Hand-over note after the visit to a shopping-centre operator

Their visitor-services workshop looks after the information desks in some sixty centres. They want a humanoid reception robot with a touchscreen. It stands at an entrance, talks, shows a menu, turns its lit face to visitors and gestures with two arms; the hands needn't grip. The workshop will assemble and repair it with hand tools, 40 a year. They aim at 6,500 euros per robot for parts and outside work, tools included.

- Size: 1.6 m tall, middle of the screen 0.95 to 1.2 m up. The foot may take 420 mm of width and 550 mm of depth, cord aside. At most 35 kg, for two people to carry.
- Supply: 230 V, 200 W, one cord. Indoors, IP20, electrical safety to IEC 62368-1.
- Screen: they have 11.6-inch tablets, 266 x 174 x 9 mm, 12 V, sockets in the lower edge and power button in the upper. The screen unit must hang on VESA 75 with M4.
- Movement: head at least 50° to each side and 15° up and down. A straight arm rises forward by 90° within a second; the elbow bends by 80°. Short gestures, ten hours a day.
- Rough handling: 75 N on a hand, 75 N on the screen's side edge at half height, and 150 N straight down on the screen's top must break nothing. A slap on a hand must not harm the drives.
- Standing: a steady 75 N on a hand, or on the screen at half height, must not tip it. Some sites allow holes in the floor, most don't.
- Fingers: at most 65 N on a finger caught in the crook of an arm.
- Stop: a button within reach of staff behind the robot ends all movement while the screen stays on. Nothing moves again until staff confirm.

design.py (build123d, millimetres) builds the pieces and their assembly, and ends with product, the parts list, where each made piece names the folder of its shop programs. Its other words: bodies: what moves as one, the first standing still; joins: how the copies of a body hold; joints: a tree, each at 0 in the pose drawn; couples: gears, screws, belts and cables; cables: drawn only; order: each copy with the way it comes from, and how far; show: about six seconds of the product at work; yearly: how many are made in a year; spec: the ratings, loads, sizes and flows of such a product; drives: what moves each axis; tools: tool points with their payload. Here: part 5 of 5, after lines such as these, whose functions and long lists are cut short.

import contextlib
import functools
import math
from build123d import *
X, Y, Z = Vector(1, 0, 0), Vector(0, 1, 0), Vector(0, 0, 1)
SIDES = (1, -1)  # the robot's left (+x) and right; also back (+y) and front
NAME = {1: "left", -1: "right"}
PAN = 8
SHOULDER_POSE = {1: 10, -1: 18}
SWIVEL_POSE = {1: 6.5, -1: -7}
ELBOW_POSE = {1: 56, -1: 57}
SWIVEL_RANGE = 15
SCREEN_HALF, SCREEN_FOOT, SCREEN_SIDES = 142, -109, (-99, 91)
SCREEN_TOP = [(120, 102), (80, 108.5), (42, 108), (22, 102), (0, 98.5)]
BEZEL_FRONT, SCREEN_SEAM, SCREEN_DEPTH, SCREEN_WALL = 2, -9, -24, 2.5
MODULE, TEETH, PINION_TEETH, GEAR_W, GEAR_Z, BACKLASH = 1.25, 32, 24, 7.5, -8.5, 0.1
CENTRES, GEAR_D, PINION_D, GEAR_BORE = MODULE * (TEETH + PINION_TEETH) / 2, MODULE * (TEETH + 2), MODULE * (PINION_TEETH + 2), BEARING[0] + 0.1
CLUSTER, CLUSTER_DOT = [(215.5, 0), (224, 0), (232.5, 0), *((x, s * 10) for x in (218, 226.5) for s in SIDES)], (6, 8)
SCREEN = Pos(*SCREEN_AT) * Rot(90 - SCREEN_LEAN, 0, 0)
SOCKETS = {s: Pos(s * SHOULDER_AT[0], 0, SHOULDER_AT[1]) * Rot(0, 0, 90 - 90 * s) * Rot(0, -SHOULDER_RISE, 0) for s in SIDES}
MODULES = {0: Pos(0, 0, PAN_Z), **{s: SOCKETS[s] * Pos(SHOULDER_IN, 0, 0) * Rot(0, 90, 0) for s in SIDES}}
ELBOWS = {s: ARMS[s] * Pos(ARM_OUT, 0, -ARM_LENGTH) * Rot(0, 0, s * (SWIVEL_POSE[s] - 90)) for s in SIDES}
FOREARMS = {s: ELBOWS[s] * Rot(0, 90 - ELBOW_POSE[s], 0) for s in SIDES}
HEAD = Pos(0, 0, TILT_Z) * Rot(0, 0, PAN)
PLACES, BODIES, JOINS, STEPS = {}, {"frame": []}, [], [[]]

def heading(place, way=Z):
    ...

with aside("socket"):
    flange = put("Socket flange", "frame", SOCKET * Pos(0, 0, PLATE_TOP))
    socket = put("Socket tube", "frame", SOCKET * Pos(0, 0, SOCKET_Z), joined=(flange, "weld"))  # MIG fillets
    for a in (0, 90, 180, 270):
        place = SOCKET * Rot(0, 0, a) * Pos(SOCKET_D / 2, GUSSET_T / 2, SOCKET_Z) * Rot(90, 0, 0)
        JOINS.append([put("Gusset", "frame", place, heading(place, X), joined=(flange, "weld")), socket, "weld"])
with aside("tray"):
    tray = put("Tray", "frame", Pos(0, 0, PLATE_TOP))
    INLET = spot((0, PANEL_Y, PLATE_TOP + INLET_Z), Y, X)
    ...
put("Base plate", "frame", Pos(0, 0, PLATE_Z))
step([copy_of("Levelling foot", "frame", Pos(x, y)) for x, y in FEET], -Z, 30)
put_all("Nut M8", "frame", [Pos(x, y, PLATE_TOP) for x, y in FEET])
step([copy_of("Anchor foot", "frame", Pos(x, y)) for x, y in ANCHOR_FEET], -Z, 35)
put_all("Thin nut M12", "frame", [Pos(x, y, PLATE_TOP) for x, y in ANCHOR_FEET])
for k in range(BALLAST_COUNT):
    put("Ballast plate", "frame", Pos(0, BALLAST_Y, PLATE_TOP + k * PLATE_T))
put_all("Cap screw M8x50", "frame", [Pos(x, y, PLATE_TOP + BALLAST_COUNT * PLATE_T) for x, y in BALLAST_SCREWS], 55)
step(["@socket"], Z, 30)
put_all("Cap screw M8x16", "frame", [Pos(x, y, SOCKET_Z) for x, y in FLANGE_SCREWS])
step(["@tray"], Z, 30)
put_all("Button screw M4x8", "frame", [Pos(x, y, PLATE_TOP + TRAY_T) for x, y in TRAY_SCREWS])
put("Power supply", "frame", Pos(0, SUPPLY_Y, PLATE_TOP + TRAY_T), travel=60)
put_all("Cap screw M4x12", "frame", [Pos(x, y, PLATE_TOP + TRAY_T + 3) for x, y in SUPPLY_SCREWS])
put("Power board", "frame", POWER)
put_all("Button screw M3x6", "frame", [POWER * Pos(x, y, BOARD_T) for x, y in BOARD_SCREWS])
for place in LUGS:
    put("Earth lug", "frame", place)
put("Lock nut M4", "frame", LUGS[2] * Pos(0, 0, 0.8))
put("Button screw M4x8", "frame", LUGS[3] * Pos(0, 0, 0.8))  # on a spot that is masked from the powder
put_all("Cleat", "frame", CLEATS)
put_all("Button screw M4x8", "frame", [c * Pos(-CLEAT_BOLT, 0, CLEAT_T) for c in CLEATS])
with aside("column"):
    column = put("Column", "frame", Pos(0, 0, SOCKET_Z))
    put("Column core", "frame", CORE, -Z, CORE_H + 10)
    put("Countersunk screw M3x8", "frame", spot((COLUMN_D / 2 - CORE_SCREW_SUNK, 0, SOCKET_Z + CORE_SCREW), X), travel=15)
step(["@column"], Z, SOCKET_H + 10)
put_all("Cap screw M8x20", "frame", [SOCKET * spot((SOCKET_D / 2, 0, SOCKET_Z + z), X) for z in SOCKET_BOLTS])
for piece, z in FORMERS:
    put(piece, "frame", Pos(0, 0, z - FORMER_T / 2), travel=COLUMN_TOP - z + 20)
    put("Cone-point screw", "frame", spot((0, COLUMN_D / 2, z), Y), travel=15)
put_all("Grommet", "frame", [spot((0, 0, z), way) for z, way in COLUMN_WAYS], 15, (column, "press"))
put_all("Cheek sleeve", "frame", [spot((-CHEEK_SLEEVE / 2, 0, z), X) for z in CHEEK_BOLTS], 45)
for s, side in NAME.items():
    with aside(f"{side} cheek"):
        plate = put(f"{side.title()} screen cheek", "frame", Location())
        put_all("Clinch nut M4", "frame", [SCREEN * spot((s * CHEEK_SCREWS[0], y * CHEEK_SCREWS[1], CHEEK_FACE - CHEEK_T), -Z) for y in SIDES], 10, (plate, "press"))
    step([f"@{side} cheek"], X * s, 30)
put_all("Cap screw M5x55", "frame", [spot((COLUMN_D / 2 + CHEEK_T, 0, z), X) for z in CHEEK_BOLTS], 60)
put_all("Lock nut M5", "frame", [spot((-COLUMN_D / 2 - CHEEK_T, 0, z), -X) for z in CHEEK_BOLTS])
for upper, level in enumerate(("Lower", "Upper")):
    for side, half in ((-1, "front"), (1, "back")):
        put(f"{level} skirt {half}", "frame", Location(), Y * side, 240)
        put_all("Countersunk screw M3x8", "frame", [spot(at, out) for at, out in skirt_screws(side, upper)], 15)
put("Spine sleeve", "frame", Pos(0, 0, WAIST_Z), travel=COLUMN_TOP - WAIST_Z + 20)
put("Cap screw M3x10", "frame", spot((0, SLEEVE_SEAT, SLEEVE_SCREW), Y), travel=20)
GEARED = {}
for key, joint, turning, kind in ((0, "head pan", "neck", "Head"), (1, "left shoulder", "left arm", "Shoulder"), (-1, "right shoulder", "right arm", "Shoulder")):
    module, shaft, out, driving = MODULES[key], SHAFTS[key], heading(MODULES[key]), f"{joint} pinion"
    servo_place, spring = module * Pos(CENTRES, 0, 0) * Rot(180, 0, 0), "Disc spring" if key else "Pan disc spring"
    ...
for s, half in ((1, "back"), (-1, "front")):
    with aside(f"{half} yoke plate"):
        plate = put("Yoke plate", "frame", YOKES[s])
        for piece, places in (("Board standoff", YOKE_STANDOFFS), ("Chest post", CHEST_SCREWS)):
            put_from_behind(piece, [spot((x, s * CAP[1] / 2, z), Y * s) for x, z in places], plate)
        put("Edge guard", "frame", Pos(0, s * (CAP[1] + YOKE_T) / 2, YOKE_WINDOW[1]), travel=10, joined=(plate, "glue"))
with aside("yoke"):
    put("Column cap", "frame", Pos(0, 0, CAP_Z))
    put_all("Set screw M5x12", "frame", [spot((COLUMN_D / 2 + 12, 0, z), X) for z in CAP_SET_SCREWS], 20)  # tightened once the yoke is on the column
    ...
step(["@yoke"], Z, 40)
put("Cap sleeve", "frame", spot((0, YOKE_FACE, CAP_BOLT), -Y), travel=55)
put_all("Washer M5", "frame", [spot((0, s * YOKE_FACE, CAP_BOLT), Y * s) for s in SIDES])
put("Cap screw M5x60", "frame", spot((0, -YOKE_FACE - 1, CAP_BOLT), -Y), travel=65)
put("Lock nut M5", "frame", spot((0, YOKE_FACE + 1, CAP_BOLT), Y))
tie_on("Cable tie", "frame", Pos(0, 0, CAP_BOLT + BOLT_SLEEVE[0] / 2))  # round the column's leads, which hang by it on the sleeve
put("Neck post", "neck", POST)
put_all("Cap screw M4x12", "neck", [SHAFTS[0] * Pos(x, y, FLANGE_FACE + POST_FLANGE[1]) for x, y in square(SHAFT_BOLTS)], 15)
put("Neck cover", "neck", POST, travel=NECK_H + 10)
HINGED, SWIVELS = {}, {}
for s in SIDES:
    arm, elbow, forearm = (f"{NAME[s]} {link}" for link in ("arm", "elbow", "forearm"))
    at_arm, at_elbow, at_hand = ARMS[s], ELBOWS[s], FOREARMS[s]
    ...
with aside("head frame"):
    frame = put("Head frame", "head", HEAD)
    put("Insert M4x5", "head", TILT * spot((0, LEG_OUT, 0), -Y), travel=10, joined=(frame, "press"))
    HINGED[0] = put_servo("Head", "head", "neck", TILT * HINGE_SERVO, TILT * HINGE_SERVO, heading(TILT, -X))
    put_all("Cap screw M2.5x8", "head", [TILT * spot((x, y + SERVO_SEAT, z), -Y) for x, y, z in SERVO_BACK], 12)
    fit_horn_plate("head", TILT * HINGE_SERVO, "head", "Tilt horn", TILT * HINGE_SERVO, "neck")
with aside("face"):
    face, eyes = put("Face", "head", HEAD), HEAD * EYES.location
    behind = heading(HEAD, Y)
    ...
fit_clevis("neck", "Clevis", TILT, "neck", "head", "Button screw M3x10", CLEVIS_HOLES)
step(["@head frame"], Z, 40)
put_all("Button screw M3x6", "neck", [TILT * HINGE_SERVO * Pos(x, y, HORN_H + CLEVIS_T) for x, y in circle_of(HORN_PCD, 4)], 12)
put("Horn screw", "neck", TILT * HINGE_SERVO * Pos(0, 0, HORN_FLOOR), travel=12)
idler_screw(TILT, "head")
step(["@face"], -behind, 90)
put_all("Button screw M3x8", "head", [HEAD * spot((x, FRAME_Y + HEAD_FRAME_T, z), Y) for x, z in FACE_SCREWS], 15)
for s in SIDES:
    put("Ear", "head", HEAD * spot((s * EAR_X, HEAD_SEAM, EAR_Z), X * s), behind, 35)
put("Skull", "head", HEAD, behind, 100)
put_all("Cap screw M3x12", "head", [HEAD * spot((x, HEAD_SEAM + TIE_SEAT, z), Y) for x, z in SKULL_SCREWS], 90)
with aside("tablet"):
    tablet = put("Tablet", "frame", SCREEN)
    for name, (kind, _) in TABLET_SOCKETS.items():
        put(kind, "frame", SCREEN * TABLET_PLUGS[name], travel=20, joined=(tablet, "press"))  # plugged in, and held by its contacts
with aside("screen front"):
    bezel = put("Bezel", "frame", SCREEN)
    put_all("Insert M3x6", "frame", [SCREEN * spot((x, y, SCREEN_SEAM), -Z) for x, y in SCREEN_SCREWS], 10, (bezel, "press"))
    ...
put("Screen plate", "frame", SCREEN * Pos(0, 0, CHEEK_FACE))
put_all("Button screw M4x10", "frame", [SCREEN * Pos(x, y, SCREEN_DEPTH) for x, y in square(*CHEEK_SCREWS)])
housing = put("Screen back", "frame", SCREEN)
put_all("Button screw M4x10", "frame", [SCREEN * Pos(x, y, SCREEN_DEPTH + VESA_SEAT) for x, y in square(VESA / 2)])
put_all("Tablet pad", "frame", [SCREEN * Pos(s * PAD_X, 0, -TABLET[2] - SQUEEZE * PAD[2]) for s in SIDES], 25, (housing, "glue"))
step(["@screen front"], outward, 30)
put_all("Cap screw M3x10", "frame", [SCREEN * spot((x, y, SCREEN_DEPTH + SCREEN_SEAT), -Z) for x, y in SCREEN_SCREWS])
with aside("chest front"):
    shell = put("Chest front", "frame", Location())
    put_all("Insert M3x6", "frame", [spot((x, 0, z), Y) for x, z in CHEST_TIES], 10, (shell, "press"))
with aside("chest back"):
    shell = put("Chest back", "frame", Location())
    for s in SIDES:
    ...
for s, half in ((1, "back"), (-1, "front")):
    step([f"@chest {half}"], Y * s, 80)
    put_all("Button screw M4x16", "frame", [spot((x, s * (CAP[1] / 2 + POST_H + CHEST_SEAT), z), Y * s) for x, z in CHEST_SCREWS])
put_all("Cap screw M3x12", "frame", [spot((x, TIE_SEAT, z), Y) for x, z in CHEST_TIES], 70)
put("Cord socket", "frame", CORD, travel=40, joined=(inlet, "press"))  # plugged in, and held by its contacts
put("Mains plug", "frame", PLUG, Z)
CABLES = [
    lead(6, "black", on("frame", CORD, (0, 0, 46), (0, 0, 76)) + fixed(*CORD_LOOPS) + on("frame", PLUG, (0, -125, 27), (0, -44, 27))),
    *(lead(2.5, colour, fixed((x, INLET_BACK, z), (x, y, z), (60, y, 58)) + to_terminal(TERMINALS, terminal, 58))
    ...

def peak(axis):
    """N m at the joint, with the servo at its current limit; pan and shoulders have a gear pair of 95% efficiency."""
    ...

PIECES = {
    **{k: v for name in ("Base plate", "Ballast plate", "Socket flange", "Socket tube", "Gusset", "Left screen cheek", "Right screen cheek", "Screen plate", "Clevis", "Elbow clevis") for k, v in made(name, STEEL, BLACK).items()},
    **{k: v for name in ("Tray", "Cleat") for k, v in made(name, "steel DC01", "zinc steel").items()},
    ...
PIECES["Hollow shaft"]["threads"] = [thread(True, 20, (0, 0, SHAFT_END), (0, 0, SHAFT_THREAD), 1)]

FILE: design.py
def hinge(name, on, moves, place, axis, limits=None, **more):
    return {"name": name, "type": "hinge", "on": on, "moves": moves, "at": list(place.position), "axis": list(heading(place, axis)), **({"range": limits} if limits else {}), **more}


product = {
    "name": "Humanoid reception robot with touchscreen",
    "yearly": 40,
    "pieces": PIECES,
    "bodies": BODIES,
    "joins": JOINS,
    "joints": [
        hinge("head pan", "frame", "neck", MODULES[0], Z, [-60 - PAN, 60 - PAN]),
        hinge("head tilt", "neck", "head", HEAD, X, [-20, 20]),
        *(joint for s, side in NAME.items() for joint in (
            hinge(f"{side} shoulder", "frame", f"{side} arm", SOCKETS[s], X * -s, [-20 - SHOULDER_POSE[s], 100 - SHOULDER_POSE[s]]),
            hinge(f"{side} swivel", f"{side} arm", f"{side} elbow", ELBOWS[s], Z * s, [-SWIVEL_RANGE - SWIVEL_POSE[s], SWIVEL_RANGE - SWIVEL_POSE[s]], holds_by=SWIVELS[s]),
            hinge(f"{side} elbow", f"{side} elbow", f"{side} forearm", ELBOWS[s], -Y, [-ELBOW_POSE[s], 90 - ELBOW_POSE[s]]))),
        *(hinge(f"{name} pinion", "frame", f"{name} pinion", MODULES[key] * Pos(CENTRES, 0, 0), Z * (-key or 1)) for name, (_, _, _, key, _) in GEARED.items()),
    ],
    "couples": [{"follows": f"{name} pinion", "drive": name, "ratio": -TEETH / PINION_TEETH, "between": [pinion, gear]} for name, (_, pinion, gear, _, _) in GEARED.items()],
    # The greased clutches slip at 4.7 N m in the shoulders and 3.4 in the pan (1370 and 1010 N on two linings, at a radius of 14.2 and a friction of 0.12): 3.7 and 2.7 N m at servos that stall at 4.9.
    # The controller compares angle sensor and servo all the time; after a slip it halts the gesture and takes the new offset, so the ranges always hold.
    # The elbows' dry clutches slip at 2.9 N m (580 N on two linings, at a radius of 10 and a friction of 0.25), 13 N on the hand, so a slap never reaches their gears. An elbow has no
    # second sensor: when its servo is knocked off its path, the controller runs it slowly onto the straight arm's stop and takes the zero anew.
    # Elbows and tilt give way at their current limits, and then meet their stops or the collar: 52 N at most in the crook of an arm, 15 N under the chin.
    "drives": [
        {"joint": "head pan", "by": GEARED["head pan"][0], "rated": 1.1, "peak": peak("head pan"), "speed": 90, "brake": False},
        {"joint": "head tilt", "by": HINGED[0], "rated": 1.2, "peak": peak("head tilt"), "speed": 60, "brake": False},
        *({"joint": f"{side} shoulder", "by": GEARED[f"{side} shoulder"][0], "rated": 1.7, "peak": peak("shoulder"), "speed": 135, "brake": False} for side in NAME.values()),
        *({"joint": f"{side} elbow", "by": HINGED[s], "rated": 1.5, "peak": peak("elbow"), "speed": 90, "brake": False} for s, side in NAME.items()),
    ],
    "tools": [{"on": f"Forearm frame-{k + 1}", "at": list((FOREARMS[s] * Pos(CLUSTER[1][0], 0, 0)).position), "payload_kg": 0} for k, s in enumerate(SIDES)],  # the hands can't grip
    "cables": CABLES,
    "order": STEPS[0],
    "show": [
        {"light": True, "move": {"head pan": -45, "head tilt": -8}, "seconds": 0.9},
        {"move": {"right shoulder": 72, "right elbow": 25}, "seconds": 1.0},
        {"move": {"right elbow": -20}, "seconds": 0.6},
        {"move": {"right elbow": 28}, "seconds": 0.6},
        {"move": {"right shoulder": -10, "right elbow": -35, "left shoulder": 55, "left elbow": -40, "head pan": 35}, "seconds": 1.3},
        {"move": {"left shoulder": 5, "left elbow": 28, "head pan": 0, "head tilt": 17}, "seconds": 1.0},
        {"move": {"left shoulder": 0, "left elbow": 0, "right shoulder": 0, "right elbow": 0, "head tilt": 0}, "seconds": 0.8},
    ],
    # The loads are a passer-by's knock on a hand and on the screen, and a visitor who leans on the screen.
    # With its centre of mass 32 forward and 346 up, it rights itself from a tilt of 24 degrees, and takes 10 J to overturn: a knock of 75 N on a hand for 0.2 s rocks it by under 4 degrees.
    # Standing free, it holds 79 N m about the rear feet's centres and 84 about their rims, against the 65.4 of 75 N on the screen, and 39 to 43 N on the stop button, which trips at 22.
    # Sideways its slim foot holds 50 to 55 N m, a steady 54 to 59 N on a hand. Where it stands unwatched or within children's reach, the installer takes the lower skirt off and puts
    # an M6 floor anchor through each hollow side foot. These bear on the floor, so the plate isn't bent, and a steady 75 N on a hand pulls on one with under 100 N, or up to 214 with the hand raised.
    "spec": {"grams": 31800, "volts": 230, "watts": 200, "ip": 20, "mates": [["Screen plate-1", "VESA 75"]], "loads": [
        {"on": "Forearm frame-1", "newtons": 75, "way": list(heading(FOREARMS[1], Y)), "at": list((FOREARMS[1] * Pos(CLUSTER[1][0], 0, 0)).position)},
        {"on": "Bezel-1", "newtons": 75, "way": list(-heading(SCREEN)), "at": list((SCREEN * Pos(SCREEN_HALF - 8, 0, BEZEL_FRONT)).position)},
        {"on": "Bezel-1", "newtons": 150, "way": [0, 0, -1], "at": list((SCREEN * Pos(*SCREEN_TOP[1])).position)}]},
}
